**Kick-off: dancing toy robot with headphones**

An importer that supplies a discount toy chain wants a battery toy for children of three and over. It is a small, big-headed robot in headphones and large shoes. When it is switched on it plays a tune and lights up its face, chest and toes. It twists at the waist, swings its arms in opposite directions, and rolls forward and back. The chain reopens its terms every year, so the design has to run unchanged for several seasons and must not depend on skilled hands.

We plan 200,000 a year.

**What it has to do**
- Stand no taller than 180 mm, for the shelf carton, and weigh no more than 400 g with cells.
- Run at 4.5 V from three AA cells (IEC LR6, up to 14.5 by 50.5 mm).
- On fresh cells, roll at 70 to 130 mm/s on a table or hard floor, and twist 60 to 120 times a minute.
- Twist and swing the arms at least 12 degrees each way, so that the dance reads from across a room.
- Stay upright when it starts, stops and reverses.

**What children will do to it**
- They will lift it by the headphones and pull its hands and feet. Each must take 90 N in any direction.
- They will wring the waist with 2 N m, force the arms and push it along while it runs. Nothing may break.
- They will drop it from 850 mm onto a hard floor.

**Cells:** a parent changes them with a screwdriver and takes off nothing but the door. The screw must not get lost.

**Our shop:** we mould toys and put them together by hand. Soldering is done only at the benches, never on the final line, and we cut no metal ourselves.

**Design reasoning**

## What the dance asks of the drive

Take 0.4 kg, the mass limit. If the tyres carried all of it at a friction of 0.6, they would slip at 0.6 × 3.9 N × 10 mm = 23 mN m. Unless a child presses the toy down, the wheels cannot ask for more.

About 0.25 kg turns above the waist. Rubbing at 31 mm radius with a friction of 0.2, it needs 15 mN m, which a crank cuts to 6. So dancing takes about 30 mN m at one slow shaft. The real loads come from the child: 90 N pulls and a 2 N m twist.

## Fitting it all under 180 mm

| Choice | Taken | Rejected, and why |
|---|---|---|
| Drive | One motor for wheels, waist and arms | Two motors: a second can of 25 × 20 × 15 mm, a second gear train and two more leads |
| Cells | In the head, under the crown | In the torso: three cells side by side are 43.5 × 50.5 mm, 67 mm over the corners, and the torso is 59 mm across inside and 40 mm high, so they can neither lie nor stand in it |
| Waist bearing | Flange of 31.7 mm radius in a grooved belt | Central spindle: 90 N sideways on the headband, 122 mm above the waist, loads the flange's rim with 90 × 122 / 63 = 174 N, but a 20 mm spindle with 550 N |
| Arms | Moved by the twist itself | Rods from the gearbox: they would have to follow the shoulders as the torso turns |

The price of one motor is that the toy cannot roll without twisting. The price of cells in the head is a high centre of mass. With 69 g of cells about 100 mm above the pelvis, it lies some 20 mm higher than with the cells down there.

## From 9,900 rpm to 92

A size 130 motor gives 1.09 mN m at 9,900 rpm. Four spur stages, 8:32 and three of 10:30, make 108:1. At 90 % a stage the output shaft gets 1.09 × 108 × 0.656 = 77 mN m at 92 rpm, against the 30 needed. Unloaded it turns at 106 rpm.

A 14:15:14 train takes this 1:1 to the axle. With 20 mm wheels that is 96 to 111 mm/s. A 1:1 mitre pair takes it to an upright crank. The crank swings the waist whichever way it turns, so the motor can reverse for travel without upsetting the dance.

## Twist and arms from one crank

The crank stands 14 mm behind the waist axis, with an eccentric 4 mm off centre between two shelves of the torso: asin(4/14) = 16.6 degrees, or 16 after 0.15 mm of play.

A fork on the gear case holds a pin of each arm lever, 8.5 mm to either side and 8 mm above the shoulder axis. As the torso twists, one pin goes forward and the other back. With the play taken off, each arm swings about 16 degrees.

## When the child fights back

A stalled motor (7.84 mN m) would put 0.56 N m on the output shaft. The last wheel therefore drives through six 45 degree dogs under a spring of about 15 N. At 4.6 mm radius and a friction of 0.2 they slip at 15 × 4.6 × 1.5 = 0.1 N m. The travel teeth behind them then carry 0.1 N m / 5.6 mm = 18 N. At module 0.8 and 3.2 mm width that is about 25 MPa, or 31 at a friction of 0.3; acetal yields at about 65.

The clutch cannot help at the ends of the waist's swing, where the crank is on dead centre. There 2 N m becomes 2 / 0.0134 = 149 N on the eccentric, 1.8 mm above the shaft's shoulder. The 2.8 mm seat sees 149 × 1.8 / 2.16 = 124 MPa, perhaps doubled by the notch at the shoulder; cold-headed C10C yields at about 300.

Each shoulder has a sprung ratchet of twelve dogs. It clicks on at about 28 mN m, or half a newton at the fingertips.

## Wheels, and not falling over

The driven wheels run inside the heels, 9 mm behind the waist axis. A caster with 6.3 mm of trail swivels 27 mm in front of that axis. The soles clear the floor by 1.8 mm. A skid under each heel, 0.9 mm up and 11 mm behind the axle, stops a backward rock at about 5 degrees.

## Materials and processes

At 30 s a shot, 200,000 pieces take 1,700 press hours, so one cavity is enough for each large shell.

| Pieces | Material | Process |
|---|---|---|
| Body halves, pelvis, arms, shoe uppers, soles, panels, door, tray, ear pieces, chest plate, painted chest bezel, laces, switch knob, reflector, mask | ABS | Injection moulding |
| Headband, hands, toe caps, face window, chest lens | PC, for strength or clarity | Injection moulding |
| Gears, gear case, crank, levers, fork, caster, wheels | Acetal, which is its own bearing | Injection moulding |
| Clutch disc | PA6, running on acetal | Injection moulding |
| Tyres | TPE | Injection moulding |
| Shafts, axle, headed pins, caster stem | Steel C10C | Cold heading |
| Battery contacts | Spring steel | Stamping |
| Clutch and arm springs | Stainless 304 | Coiling |
| Diffuser | PET film | Die cutting |
| Board | FR4 | Etched and placed |

Moulding asks for even walls: 2 mm on the body and 1.6 mm on smaller shells, with 0.6 degrees of draft. Sides beside which the mould halves shut on each other lean 3.5 degrees. Where a gate's stub would touch a neighbour, the edge has a flat or relief 0.4 mm deep, and most gears have a dimple.

Heading suits shafts that step down through 3.6, 2.8 and 2 mm. Every piece pressed onto them then stops on a shoulder or against the piece before it, and nobody has to gauge its position.

Motor, speaker, lamps, slide switch, plugs, gear pins and screws are bought. So are the metal pieces above: the shop cuts none.

## Wires past a turning waist

The board sits behind the face. Eight leads pass the waist: two for the motor, two for the chest lamp and two for each toe. They hang in a slack loop, and the motor and chest leads are anchored in an eye of the gear case, so that flexing stays off the solder joints. Five plugged pigtails are made at the bench, and every closed hole on their way passes the plug or the lamp.

The motor coasts for 0.3 s before it reverses, and a resettable fuse trips if the motor stalls.

## Building it, and changing cells

1. Build the gearbox and screw it into the pelvis with the caster fitted.
2. Slide the axle through the case's legs, press on the second wheel, and add the shoes from below.
3. Lay the left body half in a nest with its arm and ear cushion on. Add face, tray, switch and chassis in plain sight, and plug in.
4. Close the right half with four screws. Its belt closes round the waist flange.
5. Add chest, right ear cushion, headband, ear caps, cells and door.

Cells and door pass under the headband, so it stays on. A nylon washer keeps the door's screw with the door.

## Check against the brief

| Target | Verdict |
|---|---|
| 180 mm tall | Met: 159.6 mm to the top of the headband |
| 400 g with cells | Estimated at 350 g; to be weighed |
| AA cells up to 14.5 × 50.5 mm | Met: bay 44.2 mm wide for 43.5, 53.2 mm between contact plates |
| Tune and lights | Speaker and lamps have their places; board to be tested |
| 70 to 130 mm/s | Met by calculation: 96 to 111 at 4.5 V, at most 119 at a fresh 4.8 V |
| 60 to 120 twists a minute | Met by calculation: 92 to 106, at most 114 when fresh |
| 12 degrees each way | Met: about 16 at waist and arms, play included |
| Upright when reversing | To be tested; the high cells are the risk, so work out the centre of mass first |
| 90 N on headphones | To be tested; crown estimated at 35 MPa, PC yields at about 60; sideways pulls still to be calculated |
| 90 N on feet | To be tested; estimated at 40 MPa beside a screw well, ABS yields at about 42, so the sole must get thicker there |
| 90 N on a hand | **Missed sideways**; in line with the arm, to be tested |
| 2 N m on the waist | Crank shaft holds; shelves and case to be tested |
| Forced arms and wheels | To be tested: ratchets free the arms, but the clutch frees the wheels only from the motor, not from the waist's crank; the teeth need a sum for a held torso |
| 850 mm drop | To be tested |
| Cell change | Met: one captive screw, headband stays on |
| No soldering on the line | Met |
| 200,000 a year | Met for the large shells: 1,700 press hours each of the year's 8,760; assembly hours not yet worked out |
| Several seasons, no skilled hands | Open: mould life to be settled, assembly to be proved in a pilot run |

A sideways 90 N on the hand acts 32 mm from the arm's neck. At 8 mm even a solid round would see 90 × 32 / 50.3 = 57 MPa, above the yield of ABS, and I would expect it to give way at 65 to 70 N. The neck is therefore 10 mm thick, which would lift 65 N to 65 × (10 / 8)³ = 127 N in one piece and costs a thicker elbow. A hollow dowel makes both arm shells share the load, but two half rounds that slide on each other would see 90 × 32 / 48 = 60 MPa. Their seam must be locked at the elbow, which isn't in the model yet.

The hand also misses because of the 9 mm shoulder journal. The same 90 N acts 40 mm from its axis, and even a solid one would see 90 × 40 / 72 = 50 MPa. With its 1.6 mm wall it has to grow to 11 mm, for 90 × 40 / 98 = 37 MPa. The bearing's wall would then leave only 0.9 mm for the coring in the 19.2 mm shoulder. Besides, a pull outward closes the arm's spring and draws the journal out by 6 - 1.8 = 4.2 mm, most of the 5.8 mm that its bearing holds. So a wider shoulder, its bearing and a stop for that slide have still to be worked out, and the model doesn't have them. First articles must then be pulled to prove both neck and journal.

design.py (build123d, millimetres) builds the pieces and their assembly, and ends with product, the parts list, where each made piece names the folder of its shop programs. Its other words: bodies: what moves as one, the first standing still; joins: how the copies of a body hold; joints: a tree, each at 0 in the pose drawn; holds_by: the pair that keeps a setting, or hand, or load; stops: copies that meet at the end of a range; loops: pins that close a linkage; couples: gears, screws, belts and cables; rolls: how it runs on the floor; cables: drawn only; order: each copy with the way it comes from, and how far; show: about six seconds of the product at work; along: threaded on before the wire is fixed; yearly: how many are made in a year; spec: the ratings, loads, sizes and flows of such a product; drives: what moves each axis; tools: tool points with their payload. Part 1 of 3:

FILE: design.py
"""Dancing toy robot: one motor rolls it, twists its waist and swings its arms."""

import math
from functools import cache

from build123d import *


# The shells are drawn about the waist axis on the floor, facing -y; the robot's left is +x.
X, Y, Z = Vector(1, 0, 0), Vector(0, 1, 0), Vector(0, 0, 1)
WALL, THIN, RIB = 2.0, 1.6, 1.2  # walls of the body, of the smaller shells, and ribs
DRAFT, SEAM = 0.6, 0.15
LEAD_IN, SEAT_LEAD_IN = 0.3, 0.2  # the chamfer at the mouth of a bore, and of one that is pressed against a shoulder
DIMPLE_D, DIMPLE_T, DIMPLE_IN = 2, 0.6, 1.4  # the recess for a gate's stub, and how far inside the rim or the teeth it lies
BITE = 0.8  # how far inside the skin a rib or boss ends
CORNER_R, ROOT_R = 0.75, 0.5  # the rounds inside a corner between walls, and at the root of a flange, rib or boss
BLUNT_R = 0.3  # the round on an edge that would run out too thin to fill
GATE_SINK = 0.4  # the depth of the flat or relief at a gate, which keeps the stub off the next piece
SHUT_DRAFT = 3.5  # the lean of a side beside which the halves of a mould shut on each other

# Tapping screws, their bosses and wells
SCREW_D, SCREW_SHORT, SCREW_LONG, SCREW_HEAD_D, SCREW_HEAD_H = 2.3, 8, 10, 4.4, 1.9
PILOT_D, CLEAR_D, BOSS_D, WELL_D, TUBE_D = 1.8, 2.5, 5.0, 4.8, 7.6

# Snap hooks: how far they catch, their nose and its lead-in, and the play of their square catch
HOOK_BARB, HOOK_NOSE, HOOK_LEAD, HOOK_PLAY = 0.45, 1.9, 25, 0.15

# Head: half sizes, and how full each outline is (2 is an ellipse)
HEAD_Z, HEAD_SIDE, HEAD_FRONT, HEAD_BACK, HEAD_HIGH = 108, 43, 48, 46, 39
HEAD_FULL, FRONT_FULL, BROW_FULL, NAPE_FULL = 2.35, 2.55, 2.1, 2.2
FACE_Y, FACE_Z, FACE_R = -38.3, 106.5, 160
FACE_W, FACE_H, FACE_FULL, FACE_BLEND = 29.6, 22, 2.5, 3
WINDOW_Y, WINDOW_R, WINDOW_LAP = -40.3, 90, 1.5
PANEL_X, PANEL_Y, PANEL_SINK = 28.7, -32.8, 0.4
TAB_Y, TAB_ROOT, TAB_TIP, TAB_R = -29, 8, 6.5, 2.5
WEB_Y = -21  # the side web under each panel begins here

# Face stack, front to back
MASK_FACE, MASK_Y, MASK_T, DIFFUSER_T = WALL + 0.3, -32.1, 1.0, 0.5
DIFFUSER_Y = MASK_Y + MASK_T
REFLECTOR_Y = DIFFUSER_Y + DIFFUSER_T
STACK_Y = REFLECTOR_Y + THIN
REFLECTOR_BACK, REFLECTOR_Z, REFLECTOR_H, MASK_PEG_X, MASK_PEG_D = -23.5, 104.5, 19, 25.5, 3
BROW = [(14, 119.2), (15.7, 116.2), (3.1, 110.5), (2.5, 112.1)]
EYE = [(16.9, 109.6), (17.6, 104.5), (15.9, 100.7), (11.4, 99.1), (6.5, 100.8), (2.4, 105.7)]
PUPIL = [(8.6, 106.3), (10.6, 102.8), (12.4, 107.1)]
CHIN_LIP = [(-4.1, 96.6), (-4.7, 93.1), (-3.7, 90.7), (-0.7, 89.9), (3.4, 90.8), (6.3, 92.4)]
TOP_LIP = [(1.4, 93.1), (-1.7, 94.3)]

# Board and its JST PH sockets
BOARD_W, BOARD_H, BOARD_T, BOARD_Y, BOARD_HOLE_X, BOARD_HOLE_Y = 42, 25, 1.6, -21, 17.3, 3
BOARD_HOLE_D, FACE_LAMP_X, FACE_LAMP_Y = 2.7, 9, 2
PLUG_PITCH, SOCKET_W, SOCKET_H, PLUG_H = 2, 4.5, 6, 8
SOCKET_Y = -8.6
SOCKETS = {"speaker": (-17, 2), "left toe": (-10, 2), "right toe": (8, 2), "battery": (16, 3), "gearbox": (-1, 4)}  # x on the board, ways

# Headphones
EAR_X, EAR_Y, CUSHION_R, CUSHION_T, CUSHION_BELLY = 41.3, 1.5, 20.3, 10.5, 5
CAP_R, CAP_T, CAP_RING_R, CAP_SLOT_R, CAP_SLOT_W, CAP_BRIDGE = 19.4, 7, 14.3, 6.2, 1.7, 1.3
CAP_PEG_R, CAP_PEG_D, CAP_PEG_L, CAP_PEG_ANGLES = 16.5, 2.4, 4, (210, 330)
CAP_HOOK_X, CAP_HOOK_W, CAP_HOOK_T, CAP_HOOK_L, CAP_HOOK_ANGLES = 15.6, 7, 1.2, 8.2, (30, 150, 270)
HOOK_NOTCH_W, HOOK_NOTCH_T = CAP_HOOK_W + 0.5, 1.5
EAR_SCREW_R, EAR_HOLE_X, EAR_HOLE_D = 8.5, 6.3, 7.6  # the speaker's plug passes the hole
SPEAKER_D, SPEAKER_T, SPEAKER_RIM, SPEAKER_Z = 27, 4.6, 2, 2.6
BAND_END_Z, BAND_SCREW_R, BAND_LUG_W, BAND_LUG_T, BAND_LUG_R = HEAD_Z + 15.1, 15.6, 10, 2.15, 12.4
BAND_SEAT = SPEAKER_Z + SPEAKER_T + 0.05
# Band rows: x and z of the underside, width, thickness
BAND = [(0, 156.2, 16, 3.4), (11, 155.6, 16, 3.4), (21, 153.6, 16.2, 3.4), (24, 152.5, 17.6, 3.5), (27, 151, 20.6, 3.6), (33, 146.8, 20.9, 3.8),
        (38.5, 141.3, 20.2, 3.9), (43, 135, 18.8, 4), (46.2, 128.4, 17.2, 4), (47.7, 122, 16, 3.9)]
BAND_CROWN_RIBS, BAND_CROWN_SKIN, BAND_SIDE_RIBS, BAND_SIDE_SKIN = (0, 12, 23), 2.9, (23, 32, 39, 44.5), 2.3

# Battery bay for three AA cells (IEC LR6), leaning back under the crown
BAY_LEAN = 15
BAY = Plane((0, 6, 124.5), x_dir=X, z_dir=Z.rotate(Axis.X, -BAY_LEAN))
CELL_D, CELL_L, CELL_PITCH, CELL_Y, CELL_Z = 14.3, 50.3, 14.8, -2, -1
TRAY_WALL, TRAY_FLOOR, DECK_Z, TRAY_LUG_Y, TRAY_LUG_W = 1.5, CELL_Z - 7.25, -2.7, 13, 7
RIBBON_Y, RIBBON_W, RIBBON_T, RIBBON_END = 18, 8, 0.2, -8
CONTACT_T, CONTACT_W, CONTACT_TOP, CONTACT_R, CONTACT_ANGLE, CONTACT_PRELOAD = 0.2, 10, 7, 1, 13, 11
CONTACT_SLOT, CONTACT_PLAY, CONTACT_BARB, CONTACT_BARBS_Z = 0.35, 0.15, 0.3, (-6, -3.5)
TONGUE_W, TONGUE_ROOT, TONGUE_L, TONGUE_GAP, TONGUE_PRESS, NOSE_ANGLE, NOSE_L = 4.6, 5.5, 7, 0.8, 0.2, 60, 0.9
TAIL_W, TAIL_L, TAIL_HOLE_D = 3, 4.5, 1.2
CONTACT_FOOT = TRAY_FLOOR - CELL_Z
ROOT_BEND, NOSE_BEND = (math.radians(angle) * (CONTACT_R + CONTACT_T / 2) for angle in (CONTACT_ANGLE, NOSE_ANGLE))
TONGUE_FLAT = ROOT_BEND + TONGUE_L + NOSE_BEND + NOSE_L
TONGUE_RISE = (2 * CONTACT_R + CONTACT_T) * (1 - math.cos(math.radians(CONTACT_ANGLE))) + TONGUE_L * math.sin(math.radians(CONTACT_ANGLE))
CONTACT_Y = CELL_L / 2 + TONGUE_RISE + CONTACT_T - TONGUE_PRESS
DOOR_W, DOOR_FRONT, DOOR_CORNER, DOOR_JOG, DOOR_STEP, DOOR_HEEL, DOOR_BACK = 24, -39.4, -32, 20.5, 1.4, 28.3, 35.5
DOOR_SCREW_Y, DOOR_SEAT_Z, DOOR_TAB_X, DOOR_TAB_W, DOOR_TAB_L, DOOR_TAB_Z = 29.8, 6.5, 12, 6, 1.4, -0.4
DOOR_RIBS_Y, DOOR_RIB_W, KEEPER_D, KEEPER_T = (-18, 12), 34, 5, 0.5
LUG_W, LUG_FRONT, LUG_BACK, LUG_Y, LUG_Z, LUG_SLOPE = 7.6, -42, -36.6, -32, 140.6, 24

# The tray and the reflector each have a tab, screwed to a boss on the left web: where each tab bears on its boss
TAB_W, TRAY_TAB_Y, TRAY_TAB_Z = 7, 19.5, -13.3
TRAY_MOUNT, FACE_MOUNT = BAY.from_local_coords((1.5 * CELL_PITCH + TRAY_WALL - 0.1, TRAY_TAB_Y, TRAY_TAB_Z)), Vector(26.3, -8, 100)

# Slide switch on the nape
NAPE = Plane((0, 41.6, 89), x_dir=X, z_dir=Y.rotate(Axis.X, -28))
SWITCH_L, SWITCH_W, SWITCH_H, SWITCH_FACE, SWITCH_LEVER, SWITCH_LEVER_H, SWITCH_TRAVEL = 12.7, 6.6, 6.4, -4.2, 3, 5, 2.4
KNOB_W, KNOB_H, KNOB_FLANGE_W, KNOB_FLANGE_T, KNOB_RIDGE_PITCH = 6.2, 7.2, 9.2, 1.2, 1.7

# Torso rows: radius, z
TORSO = [(30.8, 40), (31.6, 50), (31.7, 58), (30.6, 68), (27.6, 80)]
BELT_R, BELT_FOOT, BELT_TOP, BELT_ROUND = 34, 33.2, 41.2, 0.9
COLLAR_R, COLLAR_Z, COLLAR_EDGE, COLLAR_T, COLLAR_CONE = 31.7, 37.9, 1.6, 2.6, 10  # the waist bearing
BODY_SCREWS = [(-25.2, 46.8), (25.2, 46.8), (25, 79.5), (-6, 110)]
CHEST_W, CHEST_TOP, CHEST_FOOT, BEZEL_W = 21.7, 74.4, 50.6, 2.5
PLATE_T, BEZEL_T, BEZEL_ROUND, LENS_RISE, LENS_ROUND = 1.3, 1.2, 0.5, 3.2, 0.8
BADGE_FOOT, BADGE_W, BADGE_NECK = 42.3, 13.2, 11.2
CHEST_HOLE_W, CHEST_HOLE_H, CHEST_HOLE_Z = 28, 13.5, 63
HOOK_W, HOOK_T, HOOK_L = 8, 1.0, 7.2

# Arms, each drawn about its shoulder axis in the plane where its shells meet
SHOULDER_Z, SHOULDER_X, SHOULDER_R, ARM_X = 69.2, 33.2, 9.6, 43
DRUM_R, DRUM_IN, DRUM_OUT = 10.7, 9.5, 9.2
FOREARM_DROP, ARM_LIFT, NECK_D, ARM_SCREW_Y = 14.4, 8.5, 10, -25.5
FOREARM = [(0, 3.6), (4, 5), (7.2, 10), (10.1, 18.5), (11.5, 27.3), (11.5, 32)]  # radius, distance ahead
CUFF_R, CUFF_END = 11, 36.4
HAND_R, HAND_FLANGE_R, HAND_FLANGE_T, HAND_ROOT, HAND_CENTRE = 9.6, 10.3, 1.4, 29.8, 37.6
FINGER_D, FINGER_R, FINGER_TIP, FINGER_BORE = 5, 5.9, 51.4, 2.3
HAND_KEY_W, ELBOW_RIB_Y = 2, -10
JOURNAL_D, JOURNAL_X, SPIGOT_D, LEVER_FLOOR, WASHER_D = 9, 27.2, 5, 2.8, 7
JOURNAL_BORE = JOURNAL_D - 2 * THIN
DOWEL_L, DOWEL_PLAY, DOWEL_BORE, DOWEL_RIB_T, DRUM_RIB_ANGLES = 12, 0.1, 3, 1, (75, 165)
RATCHET_DOGS, RATCHET_R, RATCHET_W, RATCHET_H, RATCHET_FLANK = 12, (2.9, 4.2), 1.1, 0.45, 45
ARM_SPRING_D, ARM_SPRING_WIRE, ARM_SPRING_COILS, ARM_SPRING_L, ARM_SPRING_FREE = 6.6, 0.6, 3, 6, 9
SPIGOT_END = JOURNAL_X - LEVER_FLOOR - ARM_SPRING_L
LEVER_R, LEVER_X, LEVER_PIN_D, LEVER_POINT_X, LEVER_POINT_L, FORK_X = 8, 11.6, 3, 7, 2.2, 8.5
FORK_W, FORK_T, FORK_Z, FORK_SCREW_X, FORK_PLAY = 9, 1.8, 62, 4, 0.12

# Pelvis, shoes and caster
BOWL_R, BOWL_TOP, BOWL_DEPTH, BOWL_FULL, BOWL_WALL = 33, 33, 19.7, 2.35, 1.8
CASE_POSTS = [(15.5, -19), (20.3, 16.4)]
POST_RIB_T, POST_RIB_TOP, POST_RIB_SPLAY = 1, BOWL_TOP - 0.5, 60
ANKLE_POSTS, ANKLE_Z = [(23.8, -4.3), (18, -7.2)], 5.9
ANKLE_WIRE, COLLAR_WIRE, WIRE_HOLE_D = (22.2, -11), (21.3, -14.6), 4.6  # a toe lamp passes with its leads on
SHOE = Location((32, -25.5, 0), (0, 0, 23))  # the middle of the left toe
TOE_R, HEEL_R, SHOE_L, TOE_H, INSTEP_H = 14.7, 13.4, 40.5, 18.9, 19.6
SOLE_Z, SOLE_T, SOLE_TOP, SOLE_RIM, WELT_ROUND = 1.8, 1.6, 7.2, 1.4, 0.4
GUTTER_T, GUTTER_W = 0.3, 1.3  # the round corner inside the welt is sunk, so that the upper stands flat beside it
SKID_Y, SKID_Z, SKID_D = 49.5, 0.9, 7
TOE_CAP_R, TOE_CAP_Y, TOE_CAP_LAP = 25, -2.8, 2
SHOE_SCREW_Y, TOE_LAMP_Y, TOE_LAMP_Z = 4.2, -5, 8.3
EYELET_X, EYELET_Y, EYELET_PITCH = 10.4, 0.6, 7
EYELETS = [(s * EYELET_X, EYELET_Y + k * EYELET_PITCH) for s, count in ((-1, 2), (1, 3)) for k in range(count)]
LACES, LACE_W, LACE_T, EYELET_D = [(0, 2), (0, 3), (1, 2), (1, 4)], 1.2, 1.1, 2.1
LACE_PEG_D, LACE_HOLE_D = 1.3, 1.6  # the play lets all five pegs in at once, and cement fills it
CASTER_Y, CASTER_TRAIL, CASTER_D, CASTER_W = -27.1, 6.3, 9.5, 4.6
CASTER_BOSS_D, CASTER_NECK_D, CASTER_NECK_Z, CASTER_BOSS_Z, CASTER_FORK_W, CASTER_DECK_Z = 8.2, 6.3, 15.2, 17.4, 9.2, 11.3
CHEEK_BOSS_D, CASTER_GATE_R = 3.8, 2.5
STEM_D, STEM_FOOT, STEM_TOP, STEM_HEAD_D, STEM_HEAD_H, STEM_PLAY = 3.6, 10.7, 24.15, 5.5, 1.1, 0.2

# Gear train: 8:32, 10:30, 10:30, 10:30 = 108:1, then 1:1 to the axle and 1:1 to the crank. Shift and backlash are in modules
MODULE, SHIFT, BACKLASH, GEAR_W = 0.5, 0.3, 0.12, 2.5
MOTOR_TEETH, FIRST_TEETH, SMALL_TEETH, LARGE_TEETH = 8, 32, 10, 30
STAGE = MODULE * (SMALL_TEETH + LARGE_TEETH) / 2
# The teeth behind the clutch are coarse: when it slips, their roots see 22 to 25 MPa
FINAL_MODULE, FINAL_TEETH, IDLER_TEETH, FINAL_W = 0.8, 14, 15, 3.2
MITRE_MODULE, MITRE_TEETH, MITRE_R, MITRE_HUB_D = 1, 13, 6.9, 6
MITRE_TOE, MITRE_HEEL, MITRE_HUB, MITRE_PLAY, MITRE_GATE_R = 4, 7.2, 8.7, 0.05, 2.4
# Shafts step down through three sizes, so that each pressed piece stops on a shoulder
SHAFT_D, SEAT_D, PIN_D, PIN_L, SHAFT_CHAMFER = 3.6, 2.8, 2, 22, 0.3
RUN, GRIP = 0.15, 0.02  # the play of a running bore, and the share of its size by which a bore is tight on its knurled seat
MOTOR_X, MOTOR_D, MOTOR_FLATS, MOTOR_L, MOTOR_NOSE_D, MOTOR_SHAFT_L = 1, 20, 15, 25, 6, 9.5  # a size 130 can
WHEEL_D, WHEEL_W, WHEEL_X, TYRE_W, TYRE_T, TYRE_STRETCH, WHEEL_ROOM = 20, 4, 16.8, 3, 1.8, 0.2, 0.6
CRANK_Y, CRANK_R, CRANK_Z, CRANK_D, CRANK_T = 14, 4, 56.5, 13.6, 3.6
YOKE_Z = CRANK_Z + CRANK_T / 2
CASE_X, CASE_RIGHT_X, CASE_WALL, CASE_TOP, CASE_FOOT, CASE_ROOF, LEG_W = 11, 12, 1.5, 54.8, 18.6, 38.8, 8
CASE_SCREWS, CASE_EARS, CASE_EAR_R = [(-15.8, 51.5), (18.3, 53), (-19, 26)], (3, 4, 3), 2.8
CHEST_LAMP, LEAD_EYE, LEAD_EYE_D, LEAD_MOUTH = (0, -13.6, 62.5), (-15.4, 57), 2.4, 1
FIRST_X, SECOND_X, THIRD_X, OUTPUT_X, FINAL_X, END_PLAY = 9.1, 6.2, 3.3, -11.3, 12.8, 0.15
WHEEL_HUB_X = FINAL_X + FINAL_W
SMALL_W, THIRD_L, THIRD_W, OUTPUT_W, SPACER_D, PIN_XS = 3.1, 14.8, 4.6, 3.5, 3.9, (0, 0, -3.4)
PINION_W, PINION_HUB_D, PINION_HUB_L = 4.6, 5, 2.6
CLUTCH_D, CLUTCH_T, DOGS, DOG_R, DOG_W, DOG_H, DOG_FLANK = 11.6, 2.8, 6, (3.8, 5.4), 2, 0.5, 45
SPRING_D, SPRING_WIRE, SPRING_COILS, SPRING_FREE, SPRING_L, SPRING_SEAT_T = 5.2, 0.7, 5, 9.3, 6.6, 1.2
SPRING_END = OUTPUT_X + OUTPUT_W + SPRING_L
HEADED_L, HEADED_D, HEADED_H = 10, 3, 0.7
OUTPUT_FROM, AXLE_END = -17.2, WHEEL_X + WHEEL_W
LAMP_D, LAMP_FLANGE_D = 3, 3.8

TWIST, CASTER_SWIVEL = -12.5, 72


def tan(angle):
    return math.tan(math.radians(angle))


def toward(point, distance, angle):
    return (point[0] + distance * math.cos(math.radians(angle)), point[1] + distance * math.sin(math.radians(angle)))


def heading(a, b):
    return math.degrees(math.atan2(b[1] - a[1], b[0] - a[0]))


def between(a, b, distance):
    """The point that lies so far from both a and b, on the right of the way from a to b."""
    return toward(a, distance, heading(a, b) - math.degrees(math.acos(math.dist(a, b) / 2 / distance)))


# Shaft centres (y, z) in the gear case
MOTOR_AT, OUTPUT_AT, AXLE_AT = (0, 47), (CRANK_Y, 30), (9, WHEEL_D / 2)
FIRST_AT = toward(MOTOR_AT, STAGE, -90)
SECOND_AT = toward(FIRST_AT, STAGE, -122)
THIRD_AT = between(SECOND_AT, OUTPUT_AT, STAGE)
IDLER_AT = between(OUTPUT_AT, AXLE_AT, FINAL_MODULE * (FINAL_TEETH + IDLER_TEETH) / 2)


# ---------------------------------------------------------------- features


def peg(foot, way, d, length, draft=DRAFT):
    """A round boss, pin or hole, d across at its foot, that narrows along its way."""
    plane = Plane(Vector(foot), z_dir=way)
    return Solid.make_cone(d / 2, d / 2 - length * tan(draft), length, plane) if draft else Solid.make_cylinder(d / 2, length, plane)


def socket(foot, way, d, length, draft=DRAFT):
    """The same, widening along its way."""
    return peg(foot, way, d, length, -draft)


def pilot(mouth, way, depth):
    """The cored hole that a tapping screw cuts its thread in."""
    return peg(mouth, way, PILOT_D + 0.1, depth)


def lead_in(mouth, way, d, size=LEAD_IN):
    """The chamfer that guides a shaft into a bore."""
    return peg(mouth, way, d + 2 * size, 2 * size, 45)


def pressed(d):
    """The bore that grips a seat of that size."""
    return round(d * (1 - GRIP), 2)


def dimple(x, z, way=-Z):
    """The recess that keeps a gate's stub below a face that runs on another."""
    return peg((x, 0, z), way, DIMPLE_D, DIMPLE_T, 10)


def outline(corners):
    """A flat figure through corners (x, y) or (x, y, radius)."""
    if sum(a[0] * b[1] - a[1] * b[0] for a, b in zip(corners, corners[1:] + corners[:1])) < 0:
        corners = corners[::-1]
    face = Face(Wire.make_polygon([c[:2] for c in corners]))
    for x, y, radius in (c for c in corners if len(c) > 2):
        face = face.fillet_2d(radius, [face.vertices().sort_by_distance((x, y, 0))[0]])
    return face


def oblong(x0, x1, y0, y1, radius=0):
    return outline([(x, y, radius) if radius else (x, y) for x, y in ((x0, y0), (x1, y0), (x1, y1), (x0, y1))])


def grown(face, by):
    return Face(face.outer_wire().offset_2d(by, Kind.INTERSECTION)) if by else face


def drafted(plane, face, start, end, draft=DRAFT):
    """A figure on a plane, drawn from one height to another and narrowing on the way."""
    face, way = plane.offset(start) * face, plane.z_dir * (end - start)
    if face.normal_at().dot(way) < 0:
        face = -face
    return Solid.extrude_taper(face, way, draft) if draft else Solid.extrude(face, way)


def block(x0, x1, y0, y1, z0, z1):
    return Solid.make_box(x1 - x0, y1 - y0, z1 - z0, Plane((x0, y0, z0)))


def turned(corners, curve=(), axis=Axis.Z, tangents=None):
    """A body of revolution through (radius, height) corners, which a curve may lead into."""
    plane = Plane(axis.position, x_dir=X if abs(axis.direction.X) < 0.5 else Y, z_dir=(X if abs(axis.direction.X) < 0.5 else Y).cross(axis.direction))
    if curve:
        run = [curve[-1], *corners, curve[0]]
        face = Face(Wire([Edge.make_spline(list(curve), tangents, scale=False), *(Edge.make_line(a, b) for a, b in zip(run, run[1:]))]))
    else:
        face = outline(list(corners))
    return Solid.revolve((plane * face).rotate(axis, 100), 360, axis)


def hoop(right, left, high, full, count=24):
    """A closed oval, beginning at its bottom; full(cos, sin) says how square it is there."""
    points = []
    for k in range(count):
        c, s = math.sin(k * math.tau / count), -math.cos(k * math.tau / count)
        r = (abs(c) ** full(c, s) + abs(s) ** full(c, s)) ** (-1 / full(c, s))
        points.append((r * c * (right if c > 0 else left), r * s * high))
    return Wire([Edge.make_spline(points, periodic=True, parameters=list(range(count + 1)))])


def hook_figure(thick, length, lean=0.0):
    """A snap hook as (along, aside) from its root, with the barb on the side at zero, for a ledge that lies 0.1 aside at the given length."""
    rise, catch, end = HOOK_BARB + 0.1, length + HOOK_PLAY, length + HOOK_NOSE
    return [(0, -lean), (catch, 0), (catch, rise), (catch + 0.3, rise), (end, rise - (end - catch - 0.3) * tan(HOOK_LEAD)), (end, 0.12 - thick),
            (0, -thick - lean)]


def dogs(count, radii, width, height, flank, by=0.0):
    """A ring of ridges on the plane z = 0, which ride out of their notches under overload."""
    root, top = width / 2 + by, width / 2 + by - (height + by) * tan(flank)
    ridge = outline([(-root, 0), (root, 0), (top, height + by), (-top, height + by)])
    return [Rot(0, 0, 360 * k / count) * drafted(Plane.YZ, ridge, radii[0] - 3 * by, radii[1] + 10 * by, 0) for k in range(count)]


def round_ended(solid, way, radius):
    """The solid with the rim of its far face rounded: as a room, it leaves a round corner between floor and walls."""
    return solid.fillet(radius, solid.faces().sort_by(Axis((0, 0, 0), way))[-1].edges())


def mirrored(part):
    with BuildPart() as other:
        add(part)
        mirror(about=Plane.YZ, mode=Mode.REPLACE)
    return other.part


def front(y):
    """The plane at y as seen from in front: x to the right, z up."""
    return Plane.XZ.offset(-y)


# ---------------------------------------------------------------- skins


@cache
def head_form(inset):
    """The head, so far inside its skin, lofted from ear to ear."""
    side, end, sections = HEAD_SIDE - inset, EAR_X - max(inset - PANEL_SINK, 0), []
    full = lambda c, s: (NAPE_FULL + HEAD_FULL + BROW_FULL + NAPE_FULL) / 4 + (HEAD_FULL - BROW_FULL) / 2 * s * c * (1 - c) / 1.2
    for k in range(-9, 10):
        x = end * math.sin(k * 0.15) / math.sin(1.35)
        half = lambda size, n: (size - inset) * (1 - abs(x / side) ** n) ** (1 / n)
        oval = hoop(half(HEAD_BACK, HEAD_FULL), half(HEAD_FRONT, FRONT_FULL), half(HEAD_HIGH, HEAD_FULL), full)
        sections.append(Plane((x, 0, HEAD_Z), x_dir=Y, z_dir=X) * oval)
    return Solid.make_loft(sections)


def face_form(inset):
    """All that lies behind the curved front of the face surround."""
    return Solid.make_cylinder(FACE_R - inset, 4 * HEAD_HIGH, Plane((0, FACE_Y + FACE_R, HEAD_Z - 2 * HEAD_HIGH), x_dir=Y, z_dir=Z))


def face_prism(inset, y0, y1, draft=0):
    """The outline of the face window from y0 to y1, narrowing on the way."""
    ends = [Pos(0, y, FACE_Z) * (Plane.XZ * hoop(FACE_W - i, FACE_W - i, FACE_H - i, lambda c, s: FACE_FULL, 32))
            for y, i in ((y0, inset), (y1, inset + abs(y1 - y0) * tan(draft)))]
    return Solid.make_loft(ends, ruled=True) if draft else Solid.extrude(Face(ends[0]), Y * (y1 - y0))


def panel_prism(inset=0.0):
    """The side of the head that a panel covers, round the tab of the face surround."""
    tab = [(PANEL_Y, FACE_Z - TAB_ROOT, 0.8), (TAB_Y, FACE_Z - TAB_TIP, TAB_R), (TAB_Y, FACE_Z + TAB_TIP, TAB_R), (PANEL_Y, FACE_Z + TAB_ROOT, 0.8)]
    figure = outline([(PANEL_Y, HEAD_Z - HEAD_SIDE), *tab, (PANEL_Y, HEAD_Z + HEAD_SIDE), (HEAD_BACK, HEAD_Z + HEAD_SIDE), (HEAD_BACK, HEAD_Z - HEAD_SIDE)])
    if inset:
        return drafted(Plane.YZ, grown(figure, -inset), PANEL_X, HEAD_SIDE)
    return drafted(Plane.YZ, grown(figure, (HEAD_SIDE - PANEL_X) * tan(DRAFT)), HEAD_SIDE, PANEL_X)


@cache
def torso_form(inset):
    return turned([(0, TORSO[-1][1]), (0, TORSO[0][1])], [(r - inset, z) for r, z in TORSO])


@cache
def trunk_form(inset):
    """Head and torso as one."""
    with BuildPart() as trunk:
        add(head_form(inset))
        add(face_form(inset), mode=Mode.INTERSECT)
        add(torso_form(inset))
    return trunk.part


def door_prism(inset=0.0):
    """The outline of the battery door, across the crown."""
    with BuildSketch() as figure:
        with BuildLine():
            w, heel = DOOR_W - inset, DOOR_W - DOOR_STEP - inset
            ThreePointArc((-w, DOOR_CORNER + inset), (0, DOOR_FRONT + inset), (w, DOOR_CORNER + inset))
            ThreePointArc((heel, DOOR_HEEL - inset), (0, DOOR_BACK - inset), (-heel, DOOR_HEEL - inset))
            for s in (1, -1):
                Polyline((s * w, DOOR_CORNER + inset), (s * w, DOOR_JOG - inset), (s * heel, DOOR_JOG + DOOR_STEP - inset), (s * heel, DOOR_HEEL - inset))
        make_face()
    return drafted(BAY, figure.face(), -0.5, 30, DRAFT if inset else 0)


@cache
def bowl_form(inset, top=BOWL_TOP):
    r, depth = BOWL_R - inset, BOWL_DEPTH - inset
    curve = []
    for angle in range(0, 91, 15):
        c, s = math.cos(math.radians(angle)), math.sin(math.radians(angle))
        reach = (abs(c) ** BOWL_FULL + s ** BOWL_FULL) ** (-1 / BOWL_FULL)
        curve.append((r * reach * c, BOWL_TOP - depth * reach * s))
    return turned([(0, top), (r + 0.1, top)] if top > BOWL_TOP else [(0, top)], curve, tangents=[(-0.03, -1), (-1, 0)])


@cache
def shoe_form(inset):
    """The left shoe above its sole, lofted from toe to heel."""
    toe, heel, base = TOE_R - inset, HEEL_R - inset, SOLE_Z + SOLE_T
    rows = [(-toe * math.cos(a), toe * math.sin(a), (TOE_H - inset) * math.sin(a), 2.1) for a in map(math.radians, (7, 19, 33, 47, 61, 75, 90))]
    rows += [(SHOE_L * k / 6, toe + (heel - toe) * k / 6, TOE_H - inset + (INSTEP_H - TOE_H) * math.sin(k * math.pi / 12), 2.1 + k / 12) for k in range(1, 6)]
    rows += [(SHOE_L + heel * math.cos(a), heel * math.sin(a), (INSTEP_H - inset) * math.sin(a) ** 0.75, 2.6)
             for a in map(math.radians, (90, 75, 61, 47, 33, 19, 7))]
    loft = Solid.make_loft([Pos(0, y, base - 0.3) * (Plane.XZ * hoop(w, w, h, lambda c, s: n)) for y, w, h, n in rows])
    return SHOE * loft


def toe_prism(by, draft):
    """The round that parts the toe cap from the upper."""
    return SHOE * peg((0, TOE_CAP_Y - TOE_CAP_R, SOLE_Z), Z, 2 * (TOE_CAP_R + by), 2 * TOE_R, draft)


def on_shoe(x, y, z=0):
    return (SHOE * Pos(x, y, z)).position


def chest_prism(inset, draft=0):
    """The outline of the chest bezel, drawn forward."""
    ends = []
    for y, i in ((-20, inset), (-40, inset + 20 * tan(draft))):
        w, top, foot = CHEST_W - i, CHEST_TOP - i, CHEST_FOOT + i
        half = [(w - 0.3, top), (w, top - 8), (w - 1.1, foot + 7 - inset / 2), (w - 5.6 + inset / 2, foot + 2.1), (w / 2.6, foot + 0.4)]
        rim = Edge.make_spline([*half, (0, foot), *[(-x, z) for x, z in half[::-1]]])
        ends.append(front(y) * Wire([rim, Edge.make_line(rim @ 1, rim @ 0)]))
    return Solid.make_loft(ends, ruled=True) if draft else Solid.extrude(Face(ends[0]), -20 * Y)


# ---------------------------------------------------------------- head and torso


def collar_half_t(r):
    """Half the thickness of the waist flange's bevelled rim at a radius."""
    return COLLAR_EDGE / 2 + (COLLAR_R - r) * tan(COLLAR_CONE)


def belt_room():
    """The inside of the belt: a skirt, a ledge and the groove that the waist flange runs in."""
    wall, ledge, neck = BELT_R - WALL, COLLAR_R - 2.2, TORSO[0][0] - WALL - 0.1
    skirt = [(0, BELT_FOOT - 5), (BELT_R + 1, BELT_FOOT - 5), (BELT_R + 1, BELT_FOOT - 0.15), (wall, BELT_FOOT + 0.3), (wall, BELT_FOOT + 1.3, CORNER_R)]
    under, over = lambda r: COLLAR_Z - collar_half_t(r) - 0.25, lambda r: COLLAR_Z + collar_half_t(r) + 0.05
    groove = [(ledge, under(ledge)), (wall, under(wall), ROOT_R), (wall, over(wall), ROOT_R), (neck, over(neck))]
    return turned([*skirt, (ledge, BELT_FOOT + 1.8), *groove, (neck, BELT_TOP), (0, BELT_TOP)])


def hook_slots():
    """Where the chest plate's two hooks pass through the seam: (foot, top)."""
    return [(CHEST_TOP - 0.7 - HOOK_T, CHEST_TOP - 0.7), (CHEST_FOOT + 0.9, CHEST_FOOT + 0.9 + HOOK_T)]


def hook_places():
    """Each chest hook: the height of its barbed face, the way its barb points, and the y of its root."""
    (top, _), (_, low) = hook_slots()
    return [(z, inward, torso_form(0).find_intersection_points(Axis((0, 0, z), -Y))[-1][0].Y) for z, inward in ((top, -1), (low, 1))]


def across(plane, y0, y1, w, z0, z1, radius=0, draft=1):
    """An opening that reaches w to each side of the seam, with draft toward both halves."""
    side = lambda x, ys: [(x, y, radius) if radius else (x, y) for y in ys]
    return drafted(plane, outline([(0, y0 - w * tan(draft)), *side(w, (y0, y1)), (0, y1 + w * tan(draft)), *side(-w, (y1, y0))]), z0, z1, 0)


def body_openings():
    """Face, chest, hook, switch and door openings, which all straddle the seam."""
    (top0, top1), (low0, low1) = hook_slots()
    return [face_prism(0, MASK_Y, WINDOW_Y - 5), door_prism(),
            across(Plane.XZ, CHEST_HOLE_Z - CHEST_HOLE_H / 2, CHEST_HOLE_Z + CHEST_HOLE_H / 2, CHEST_HOLE_W / 2, 23, 40, 4),
            across(Plane.XZ, top0 - 0.1, top1 + HOOK_BARB + 0.1, HOOK_W / 2 + 0.1, 25, 40),
            across(Plane.XZ, low0 - HOOK_BARB - 0.1, low1 + 0.1, HOOK_W / 2 + 0.1, 27, 40),
            across(NAPE, -KNOB_W / 2 - SWITCH_TRAVEL / 2 - 0.4, KNOB_W / 2 + SWITCH_TRAVEL / 2 + 0.4, KNOB_W / 2 + 0.25, SWITCH_FACE, 5, draft=SHUT_DRAFT)]


def seam_band(outer, inner, start, end):
    """A strip of the wall's section at the seam, above the belt."""
    section = lambda inset: trunk_form(inset).intersect(Face.make_rect(200, 200, Plane((0, 0, BELT_TOP + 101.5), x_dir=Y, z_dir=X))).faces()[0]
    strip = section(outer).cut(section(inner)) if inner else section(outer)
    return [Solid.extrude(Pos(start, 0, 0) * face, X * (end - start)) for face in strip.faces()]


@cache
def body_shell():
    """What the two body halves have in common, drawn as the left one."""
    web = PANEL_X - WALL
    with BuildPart() as room:
        add(trunk_form(WALL))
        add(block(web, HEAD_SIDE, WEB_Y, HEAD_BACK, SHOULDER_Z + 7, HEAD_Z + HEAD_SIDE), mode=Mode.SUBTRACT)
        add(belt_room())
    with BuildPart() as shell:
        add(head_form(0))
        add(face_form(0), mode=Mode.INTERSECT)
        fillet(shell.faces().filter_by(GeomType.CYLINDER).edges(), FACE_BLEND)
        add(panel_prism(), mode=Mode.SUBTRACT)
        add(torso_form(0))
        add(turned([(0, BELT_FOOT - 1), (BELT_R, BELT_FOOT - 1), (BELT_R, BELT_TOP - 0.1, BELT_ROUND), (TORSO[0][0] - 1, BELT_TOP + 0.6), (0, BELT_TOP + 0.6)]))
        fillet(shell.edges(Select.NEW).sort_by(Axis.Z)[-1], ROOT_R)  # the root of the belt
        # shoulder boss, flaring into the torso
        add(turned([(0, SHOULDER_X), (0, 25), (SHOULDER_R + 2.4, 25)], [(SHOULDER_R + 2.4, 27), (SHOULDER_R + 0.5, 30), (SHOULDER_R, SHOULDER_X)],
                   Axis((0, 0, SHOULDER_Z), X)).cut(panel_prism() & block(0, 50, -50, 50, SHOULDER_Z + SHOULDER_R + 0.7, 150)))
        split(bisect_by=Plane.YZ)
        add(room.part, mode=Mode.SUBTRACT)
    return shell.part


def body_ribs(left):
    """Bosses, ribs and cradles inside a body half."""
    far = PANEL_X - BITE
    cradle = Plane((0, *tuple(NAPE.origin)[1:]), x_dir=NAPE.y_dir, z_dir=X)
    end, back = SWITCH_L / 2 + 0.1, SWITCH_FACE - SWITCH_H - 0.1
    lean = far * tan(DRAFT)
    with BuildPart() as ribs:
        for y, z in BODY_SCREWS:
            add(socket((0, y, z), X, BOSS_D if left else TUBE_D, far))
        # bars behind the face stack
        add(drafted(Plane.YZ, oblong(STACK_Y - lean + 0.25, STACK_Y + 3.5, FACE_Z + FACE_H - 2.4, FACE_Z + FACE_H + 0.9), PANEL_X, 0))
        add(drafted(Plane.YZ, oblong(STACK_Y - lean + 0.25, STACK_Y + 2.3, CHEST_TOP + 0.8, FACE_Z - FACE_H + 1.5), PANEL_X, 0))
        # the shelf whose edge is one side of the crank's slot
        add(drafted(Plane.YZ, oblong(CRANK_Y - CRANK_R - 1.8, BELT_R + 1, YOKE_Z - 1.15, YOKE_Z + 1.15), 31, CRANK_D / 2 + 0.15))
        # ledges that the chest's hooks catch behind
        for z, inward, root in hook_places():
            ledge = oblong(root - 1, root + HOOK_L + CHEST_W * tan(DRAFT), *sorted((z - inward * 0.1, z + inward * 1.9)))
            add(drafted(Plane.YZ, ledge, CHEST_W, 0))
        # switch cradle, with a lip over each end of the switch's face
        wall, lip = end - lean + 0.1, SWITCH_FACE + 0.2 - lean
        cheek = [(wall, back + lean - 0.1), (wall, lip), (wall - 1.3, lip), (wall - 1.3, 0), (end + THIN, 0), (end + THIN, back - THIN)]
        add(drafted(cradle, outline([*cheek, *[(-y, z) for y, z in cheek[::-1]]]), far, 0))
        fillet([ribs.edges().sort_by_distance(cradle.from_local_coords((y, back, far / 2)))[0] for y in (-end, end)], ROOT_R)
        add(drafted(cradle, oblong(-0.9, 0.9, back - 1, SWITCH_FACE - 0.4), far, SWITCH_W / 2 + 0.1))
        fillet(ribs.edges(Select.NEW).sort_by(SortBy.LENGTH)[-2:], ROOT_R)
        add(NAPE * block(-1, 1.2, 1 - end, end - 1, back - 2 * THIN, back + 1), mode=Mode.SUBTRACT)
        # lead-ins for the switch and for the face stack
        add(drafted(cradle, oblong(-end - 0.6, end + 0.6, back - 0.6, SWITCH_FACE + 0.7), 0, 0.8, 45), mode=Mode.SUBTRACT)
        add(drafted(Plane.XY, outline([(0, STACK_Y - 1), (3, STACK_Y - 1), (3, STACK_Y), (0, STACK_Y + 1)]), FACE_Z - FACE_H - 2, FACE_Z + FACE_H + 2, 0),
            mode=Mode.SUBTRACT)
        add(trunk_form(BITE), mode=Mode.INTERSECT)
    return ribs.part


def body_half(left):
    """A red half of head and torso. The left one has the lip and the screw bosses, the right one the wells."""
    ear_floor, web = EAR_X - WALL + 0.2, PANEL_X - WALL
    with BuildPart() as half:
        add(body_shell())
        if left:
            add(seam_band(WALL / 2 + 0.05, WALL - 0.05, 0.3, -1.4))
        else:
            add(seam_band(WALL / 2 - 0.05, 0, -1, 1.6), mode=Mode.SUBTRACT)
        add(body_openings(), mode=Mode.SUBTRACT)
        # the door's opening cuts the crown at a slant, so its upper edge is rounded
        skin = half.faces().sort_by_distance((1, HEAD_BACK, HEAD_Z))[0]
        fillet([edge for edge in skin.edges() if 1 < edge.center().X < DOOR_W + 1 and BAY.to_local_coords(edge.center()).Z > 0], BLUNT_R)
        ribs = body_ribs(left)
        add(ribs.cut(*seam_band(BITE - 0.2, WALL + 0.1, -1, 1.6)) if not left else ribs)
        # the crank's shelf, the hooks' ledges, and the boss and the cradle that stand on the web have round roots
        roots = half.edges(Select.NEW).filter_by(lambda edge: edge.length > 10)
        fillet(roots.filter_by_position(Axis.Z, CHEST_FOOT + 1, CHEST_TOP - 1) + roots.filter_by_position(Axis.X, web - 0.01, web + 0.01), ROOT_R)
        for y, z in BODY_SCREWS:
            if left:
                add(pilot((0, y, z), X, 12), mode=Mode.SUBTRACT)
            else:
                add([socket((WALL, y, z), X, WELL_D, 30), peg((-1, y, z), X, CLEAR_D, 4, 0)], mode=Mode.SUBTRACT)
                # a well comes out of the skin at a slant, so its mouth is rounded
                fillet([edge for edge in half.edges(Select.LAST) if edge.bounding_box().min.X > WALL + 1], BLUNT_R)
        # shoulder bearing, cored out under the drum
        add(peg((PANEL_X + 1.5, 0, SHOULDER_Z), -X, JOURNAL_D + 4, PANEL_X + 1.3 - JOURNAL_X))
        add(turned([(JOURNAL_D / 2 + 1.6, SHOULDER_X + 1), (JOURNAL_D / 2 + 1.7, SHOULDER_X - 2, CORNER_R), (SHOULDER_R - 1.6, SHOULDER_X - 2, CORNER_R),
                    (SHOULDER_R - 1.5, SHOULDER_X + 1)], axis=Axis((0, 0, SHOULDER_Z), X)), mode=Mode.SUBTRACT)
        add([socket((web - 1, 0, SHOULDER_Z), X, JOURNAL_D + 0.25, 9), socket((JOURNAL_X + 0.2, 0, SHOULDER_Z), -X, JOURNAL_D + 3.2, 3)], mode=Mode.SUBTRACT)
        add(lead_in((SHOULDER_X, 0, SHOULDER_Z), -X, JOURNAL_D + 0.4), mode=Mode.SUBTRACT)
        # on the web: bosses for the ear, a way for the speaker's leads, slots for the tray's lugs
        for z in (HEAD_Z - EAR_SCREW_R, HEAD_Z + EAR_SCREW_R):
            add(socket((ear_floor, EAR_Y, z), -X, BOSS_D, ear_floor - web - 1))
            fillet(half.edges(Select.NEW), CORNER_R)
            add(pilot((ear_floor, EAR_Y, z), -X, 10), mode=Mode.SUBTRACT)
        add(peg((web - 1, EAR_Y + EAR_HOLE_X, HEAD_Z), X, EAR_HOLE_D, 4, 0), mode=Mode.SUBTRACT)
        side = Plane(BAY.origin, x_dir=BAY.y_dir, z_dir=X)
        for y in (-TRAY_LUG_Y, TRAY_LUG_Y):
            slot = oblong(y - TRAY_LUG_W / 2 - 0.1, y + TRAY_LUG_W / 2 + 0.1, DECK_Z - 0.1, DECK_Z + TRAY_WALL + 0.1)
            add([drafted(side, slot, web, PANEL_X + 1, 0), drafted(side, grown(slot, 0.7), web, web + 0.7, 45)], mode=Mode.SUBTRACT)
        for mount in (TRAY_MOUNT, FACE_MOUNT) if left else ():
            root = Vector(web + 1, mount.Y, mount.Z)
            add([peg(root, -X, BOSS_D + 0.1, root.X - mount.X), peg(root, X, BOSS_D + 0.1, mount.X + SCREW_SHORT - root.X)])
            fillet(half.edges(Select.NEW).filter_by_position(Axis.X, mount.X + 1, EAR_X), CORNER_R)
            add(pilot(mount, X, SCREW_SHORT - THIN + 0.5), mode=Mode.SUBTRACT)
    return half.part


def make_left_body():
    return body_half(True)


def make_right_body():
    return mirrored(body_half(False))


@cache
def make_left_panel():
    with BuildPart() as panel:
        add(head_form(PANEL_SINK))
        add(panel_prism(SEAM), mode=Mode.INTERSECT)
        add(head_form(PANEL_SINK + WALL - 0.2), mode=Mode.SUBTRACT)
        add(peg((PANEL_X - 1, 0, SHOULDER_Z), X, 2 * SHOULDER_R + 2, 8), mode=Mode.SUBTRACT)
        with BuildSketch(Plane.YZ.offset(EAR_X)):
            with Locations((EAR_Y, HEAD_Z - EAR_SCREW_R), (EAR_Y, HEAD_Z + EAR_SCREW_R)):
                Circle(CLEAR_D / 2)
            with Locations((EAR_Y + EAR_HOLE_X, HEAD_Z)):
                Circle(EAR_HOLE_D / 2)
        extrude(amount=-WALL - 1, mode=Mode.SUBTRACT)
    return panel.part


def make_right_panel():
    return mirrored(make_left_panel())


def door_tabs():
    return [BAY * block(x - DOOR_TAB_W / 2, x + DOOR_TAB_W / 2, DOOR_FRONT - 0.8, DOOR_FRONT + 5.6, DOOR_TAB_Z, 12) for x in (-DOOR_TAB_X, DOOR_TAB_X)]

def door_lug():
    """The thumb lug, which overlaps the door's front edge."""
    with BuildPart() as lug:
        for height, inset in ((-1, 0), (14, 15 * tan(1))):
            with BuildSketch(BAY.offset(height)):
                add(oblong(inset - LUG_W / 2, LUG_W / 2 - inset, LUG_FRONT + inset, LUG_BACK - inset, 1.3))
        loft()
        split(bisect_by=Plane((0, LUG_Y, LUG_Z), z_dir=Z.rotate(Axis.X, LUG_SLOPE)), keep=Keep.BOTTOM)
        fillet(lug.faces().sort_by(Axis.Z)[-1].edges(), 0.6)
    return lug.part


def gate_flat():
    """The flat on the door's rear edge that keeps the gate's stub off the head."""
    return drafted(BAY, oblong(-DOOR_W, DOOR_W, DOOR_BACK - SEAM - GATE_SINK, DOOR_BACK + 1), 0, 15, -DRAFT)


def make_battery_door():
    seat = BAY.from_local_coords((0, DOOR_SCREW_Y, DOOR_SEAT_Z))
    with BuildPart() as tabs:  # they hook under the brow
        add(door_tabs())
        add(head_form(WALL + SEAM) + (head_form(BITE) & door_prism(SEAM - 0.04)), mode=Mode.INTERSECT)
        add(door_prism(-DOOR_TAB_L), mode=Mode.INTERSECT)
        add(head_form(WALL + 1.5), mode=Mode.SUBTRACT)
    with BuildPart() as door:
        add(head_form(0))
        add(door_prism(SEAM), mode=Mode.INTERSECT)
        add([head_form(WALL), gate_flat()], mode=Mode.SUBTRACT)
        # the rim meets the underside at a slant, so its lower edge is rounded
        fillet(door.faces().sort_by_distance((0, 0, HEAD_Z))[0].edges(), BLUNT_R)
        add(tabs.part)
        for y in DOOR_RIBS_Y:  # they keep the cells down
            add(drafted(BAY, oblong(-DOOR_RIB_W / 2, DOOR_RIB_W / 2, y - 0.7, y + 0.7), 22, TRAY_FLOOR + 15.1) & head_form(BITE))
        add(door_lug().cut(head_form(-2 * SEAM).cut(door_prism(SEAM - 0.04)), head_form(BITE)))
        add(socket(seat, BAY.z_dir, TUBE_D - 0.4, 14) & head_form(BITE))
        add([socket(seat + BAY.z_dir * THIN, BAY.z_dir, WELL_D, 15), peg(seat, BAY.z_dir, CLEAR_D, 2, 0)], mode=Mode.SUBTRACT)
    return door.part


def contact_places():
    """Each contact's place in the bay, and how many tongues it has."""
    ends = [Pos(0, CELL_Y, CELL_Z) * Rot(0, 0, turn) * Pos(0, CONTACT_Y, 0) for turn in (0, 180)]
    return [(end * Pos(x, 0, 0) * Plane.XZ.location, count) for count, x in ((1, CELL_PITCH), (2, -CELL_PITCH / 2)) for end in ends]


def tab_slot(plane):
    """The open slot for a tab's screw, which stands at the plane's origin."""
    r = CLEAR_D / 2
    return drafted(plane, outline([(-r, -r, r - 0.1), (TAB_W, -r - 0.2), (TAB_W, r + 0.2), (-r, r, r - 0.1)]), 1, -THIN - 1, 0)


def round_bilged(box, radius):
    """A box of the tray, rounded round both long sides except along the top. The floor's ends stay square, for the contacts' feet."""
    sides = box.faces().sort_by(Axis.X)
    return box.fillet(radius, [edge for side in (sides[0], sides[-1]) for edge in side.edges().sort_by(Axis.Z)[:3]])


def tray_room():
    w = 1.5 * CELL_PITCH - 0.1
    lean = 30 * tan(DRAFT)
    mouth = oblong(-w - lean, w + lean, CELL_Y - CONTACT_Y - lean, CELL_Y + CONTACT_Y + lean)
    return round_bilged(drafted(Plane.XY, mouth, TRAY_FLOOR + 30, TRAY_FLOOR), CORNER_R)


def ribbon_way(start, by):
    """The ribbon's way under the cells and up the left wall, so far outside it."""
    wall = 1.5 * CELL_PITCH - 0.1 + RIBBON_T + by
    return [(start, TRAY_FLOOR - RIBBON_T - by), (wall, TRAY_FLOOR - RIBBON_T - by, 1 + by), (wall, CELL_Z + CELL_D / 2 + 0.1 + RIBBON_T + by, 1 + by)]


def make_battery_tray():
    """The bay, with its walls trimmed to the underside of the door, and a deck that shuts the head below the door's opening."""
    w, length, floor = 1.5 * CELL_PITCH + TRAY_WALL, CONTACT_Y + TRAY_WALL + 0.1, TRAY_FLOOR - TRAY_WALL
    crown, seat, web = BAY.location.inverse() * head_form(WALL + SEAM), DOOR_SEAT_Z - KEEPER_T, PANEL_X - WALL - SEAM
    bend, under = CORNER_R + TRAY_WALL, DECK_Z + 0.1
    with BuildPart() as tray:
        belly = (-w, w, CELL_Y - length, CELL_Y + length)
        add([round_bilged(drafted(Plane.XY, oblong(*belly), under, floor), bend), drafted(Plane.XY, oblong(*belly, bend), DECK_Z + TRAY_WALL / 2, 21),
             block(-web, web, -HEAD_FRONT, HEAD_BACK, DECK_Z, DECK_Z + TRAY_WALL)])
        fillet([edge for deck in tray.faces().filter_by(Plane.XY) for rim in deck.inner_wires() for edge in rim.edges()], CORNER_R)
        # the tab under the left wall
        face = w - (under - floor - bend) * tan(DRAFT)
        add(drafted(Plane.XY, oblong(face - THIN - 0.13, face, TRAY_TAB_Y - TAB_W / 2, TRAY_TAB_Y + TAB_W / 2), floor + bend, TRAY_TAB_Z - TAB_W / 2))
        # the door's screw boss, and a notch in the wall for the well above it
        add(peg((0, DOOR_SCREW_Y, DECK_Z), Z, BOSS_D + 0.6, seat - DECK_Z))
        add(drafted(Plane.XY, oblong(-1, 1, CELL_Y + length - 1, DOOR_SCREW_Y), DECK_Z, seat))
        add(drafted(Plane.XY, oblong(-BOSS_D + 0.6, BOSS_D - 0.6, CELL_Y + CONTACT_Y - 1, DOOR_BACK), seat + 15, seat), mode=Mode.SUBTRACT)
        add([pilot((0, DOOR_SCREW_Y, seat), -Z, 7.5), tray_room()], mode=Mode.SUBTRACT)
        for s in (1, -1):
            add(drafted(Plane.XY, oblong(s * CELL_PITCH / 2 - 0.6, s * CELL_PITCH / 2 + 0.6, CELL_Y - CONTACT_Y - 0.3, RIBBON_Y - RIBBON_W / 2 - 1),
                        TRAY_FLOOR - 0.5, TRAY_FLOOR + 2.8))
            fillet(tray.edges(Select.NEW).filter_by(Axis.Y).sort_by(SortBy.LENGTH)[-2:], ROOT_R)
        # a channel for the ribbon, in the floor and the left wall
        channel = oblong(TRAY_WALL + 0.5 - w, w - TRAY_WALL - 0.1 + RIBBON_T + 0.02, RIBBON_Y - RIBBON_W / 2 - 0.3, RIBBON_Y + RIBBON_W / 2 + 0.3)
        channel = drafted(Plane.XY, channel, TRAY_FLOOR - RIBBON_T, 21, -DRAFT)
        add(channel.fillet(CORNER_R, channel.edges().group_by(Axis.Z)[0].sort_by(Axis.X)[-1:]), mode=Mode.SUBTRACT)
        # guides that overlap the contacts' edges
        edge, lean = CONTACT_W / 2 - 0.8, CELL_D * tan(DRAFT)
        gap = outline([(CONTACT_Y - CONTACT_SLOT, TRAY_FLOOR), (CONTACT_Y, TRAY_FLOOR), (CONTACT_Y + lean, TRAY_FLOOR + CELL_D),
                       (CONTACT_Y - CONTACT_SLOT - lean, TRAY_FLOOR + CELL_D)])
        for end in [Pos(0, CELL_Y, 0) * Rot(0, 0, turn) for turn in (0, 180)]:
            for x0, x1 in ((-w + 1, -CELL_PITCH - edge), (edge, CELL_PITCH - edge), (CELL_PITCH + edge, w - 1)):
                add(end * drafted(Plane.XY, oblong(x0, x1, CONTACT_Y - 1.45, CONTACT_Y + 0.7), TRAY_FLOOR - 0.5, CELL_Z - 1))
            for x0, x1 in ((-CELL_PITCH, 0), (CELL_PITCH, CELL_PITCH)):
                add(end * drafted(Plane.YZ, gap, x0 - CONTACT_W / 2 - CONTACT_PLAY, x1 + CONTACT_W / 2 + CONTACT_PLAY, 0), mode=Mode.SUBTRACT)
            add(end * block(CELL_PITCH - TAIL_W / 2 - 0.3, CELL_PITCH + TAIL_W / 2 + 0.3, CONTACT_Y - 1.2, CONTACT_Y, floor - 1, TRAY_FLOOR),
                mode=Mode.SUBTRACT)
        add(crown, mode=Mode.INTERSECT)
        # the front wall is low, so that the door's tabs slide over it under the headband
        add(block(-w, w, DOOR_FRONT, CELL_Y - CONTACT_Y + 1, CELL_Z + CONTACT_TOP + 0.5, CELL_L), mode=Mode.SUBTRACT)
        # chamfered lugs into the side webs
        tip, side = PANEL_X - 0.2, TRAY_LUG_W / 2
        lug = outline([(w, -side), (tip - 1, -side), (tip, 1 - side), (tip, side - 1), (tip - 1, side), (w, side)])
        add([Rot(0, 0, turn) * Pos(0, y, 0) * drafted(Plane.XY, lug, DECK_Z, DECK_Z + TRAY_WALL, 0) for turn in (0, 180) for y in (-TRAY_LUG_Y, TRAY_LUG_Y)])
        add(tab_slot(Plane((w, TRAY_TAB_Y, TRAY_TAB_Z), x_dir=-Z, z_dir=X)), mode=Mode.SUBTRACT)
    return tray.part


def make_ribbon():
    """Glued to the floor at one end, it runs under the three cells and folds back over them: a pull on it tips them out."""
    start = -1.5 * CELL_PITCH + 1
    outer, inner = ribbon_way(start, 0), ribbon_way(start, -RIBBON_T)
    with BuildPart() as ribbon:
        with BuildSketch(front(RIBBON_Y)):
            add(outline([*outer, (RIBBON_END, outer[-1][1]), (RIBBON_END, inner[-1][1]), *inner[::-1]]))
        extrude(amount=RIBBON_W / 2, both=True)
    return ribbon.part


def tongue_places(count):
    return [(k - (count - 1) / 2) * CELL_PITCH for k in range(count)]


def contact_outline(count):
    """The plate's rim, with two barbs on each edge that bite into the tray; a single contact has a solder tail."""
    half = CONTACT_W / 2 + (count - 1) * CELL_PITCH / 2
    tail = [(TAIL_W / 2, CONTACT_FOOT - TAIL_L), (TAIL_W / 2, CONTACT_FOOT)] if count == 1 else []
    barbs = [corner for z in CONTACT_BARBS_Z for corner in ((half, z), (half + CONTACT_BARB, z + 1.2), (half, z + 1.2))]
    side = [*tail, (half, CONTACT_FOOT), *barbs, (half, CONTACT_TOP)]
    return [*side, *[(-x, z) for x, z in side[::-1]]]


def contact(count):
    """A spring plate with a tongue for each cell, which leans in from above.
    Tongue and plate spring together: 1.3 N on the shortest cell and 2.1 N on the longest. The nose meets the tray before they can take a set."""
    with BuildPart() as plate:
        with BuildSketch():
            add(outline(contact_outline(count)))
            if count == 1:
                with Locations((0, CONTACT_FOOT - TAIL_L + TAIL_W / 2)):
                    Circle(TAIL_HOLE_D / 2, mode=Mode.SUBTRACT)
            for x in tongue_places(count):
                add(oblong(x - TONGUE_W / 2 - TONGUE_GAP, x + TONGUE_W / 2 + TONGUE_GAP, TONGUE_ROOT - TONGUE_FLAT - TONGUE_GAP, TONGUE_ROOT),
                    mode=Mode.SUBTRACT)
        extrude(amount=CONTACT_T)
        for x in tongue_places(count):
            section = Face.make_rect(TONGUE_W, CONTACT_T, Plane((x, TONGUE_ROOT, CONTACT_T / 2), x_dir=X, z_dir=-Y))
            for way, angle, length in ((-X, CONTACT_ANGLE, TONGUE_L), (X, NOSE_ANGLE, NOSE_L)):
                bend = Axis(section.center() + way.cross(section.normal_at()) * (CONTACT_R + CONTACT_T / 2), way)
                revolve(section, bend, angle)
                section = section.rotate(bend, angle)
                extrude(section, length)
                section = section.translate(section.normal_at() * length)
    return plate.part


def make_end_contact():
    return contact(1)


def make_bridge_contact():
    return contact(2)


def window_dome(inset):
    return Solid.make_sphere(WINDOW_R - inset, Plane((0, WINDOW_Y + WINDOW_R, FACE_Z), x_dir=Y, z_dir=Z))


def make_face_window():
    with BuildPart() as window:
        add(face_prism(0.1, MASK_Y, WINDOW_Y - 1, 1) & window_dome(0))
        add(face_prism(-WINDOW_LAP, MASK_Y, FACE_Y, 1) & face_form(WALL + 0.05))
        add(face_prism(RIB + 0.1, MASK_Y + 1, WINDOW_Y, 1) & window_dome(THIN), mode=Mode.SUBTRACT)
    return window.part


def face_features():
    """Brows, eyes and smirk: the openings that the lamps shine through."""
    with BuildSketch(front(FACE_Y)) as features:
        Polygon(*BROW, align=None)
        with BuildLine():
            Spline(*EYE)
            Line(EYE[-1], PUPIL[0])
            ThreePointArc(*PUPIL)
            Line(PUPIL[-1], EYE[0])
        make_face()
        mirror(about=Plane.YZ)
        with BuildLine():
            Spline(*CHIN_LIP)
            Spline(CHIN_LIP[-1], *TOP_LIP, CHIN_LIP[0])
        make_face()
        fillet(features.vertices(), 0.3)
    return features.sketch


def make_face_mask():
    with BuildPart() as mask:
        add(face_prism(RIB + 0.3, MASK_Y + 0.5, FACE_Y, 1) & face_form(MASK_FACE))
        add(face_prism(-WINDOW_LAP, MASK_Y, DIFFUSER_Y))
        add(face_prism(2 * RIB + 0.3, DIFFUSER_Y + 1, FACE_Y, 1) & face_form(MASK_FACE + RIB), mode=Mode.SUBTRACT)
        extrude(face_features(), DIFFUSER_Y - FACE_Y, dir=Y, mode=Mode.SUBTRACT)
        for x in (-MASK_PEG_X, MASK_PEG_X):
            add(peg((x, MASK_Y - 1.3, FACE_Z), Y, MASK_PEG_D, STACK_Y - MASK_Y + 1.3, 0))
    return mask.part


def make_diffuser():
    """A white film behind the mask."""
    with BuildPart() as film:
        with BuildSketch():
            add(Face(hoop(FACE_W + WINDOW_LAP, FACE_W + WINDOW_LAP, FACE_H + WINDOW_LAP, lambda c, s: FACE_FULL, 32)))
            with GridLocations(2 * MASK_PEG_X, 0, 2, 1):
                Circle(MASK_PEG_D / 2 + 0.2, mode=Mode.SUBTRACT)
        extrude(amount=DIFFUSER_T)
    return film.part
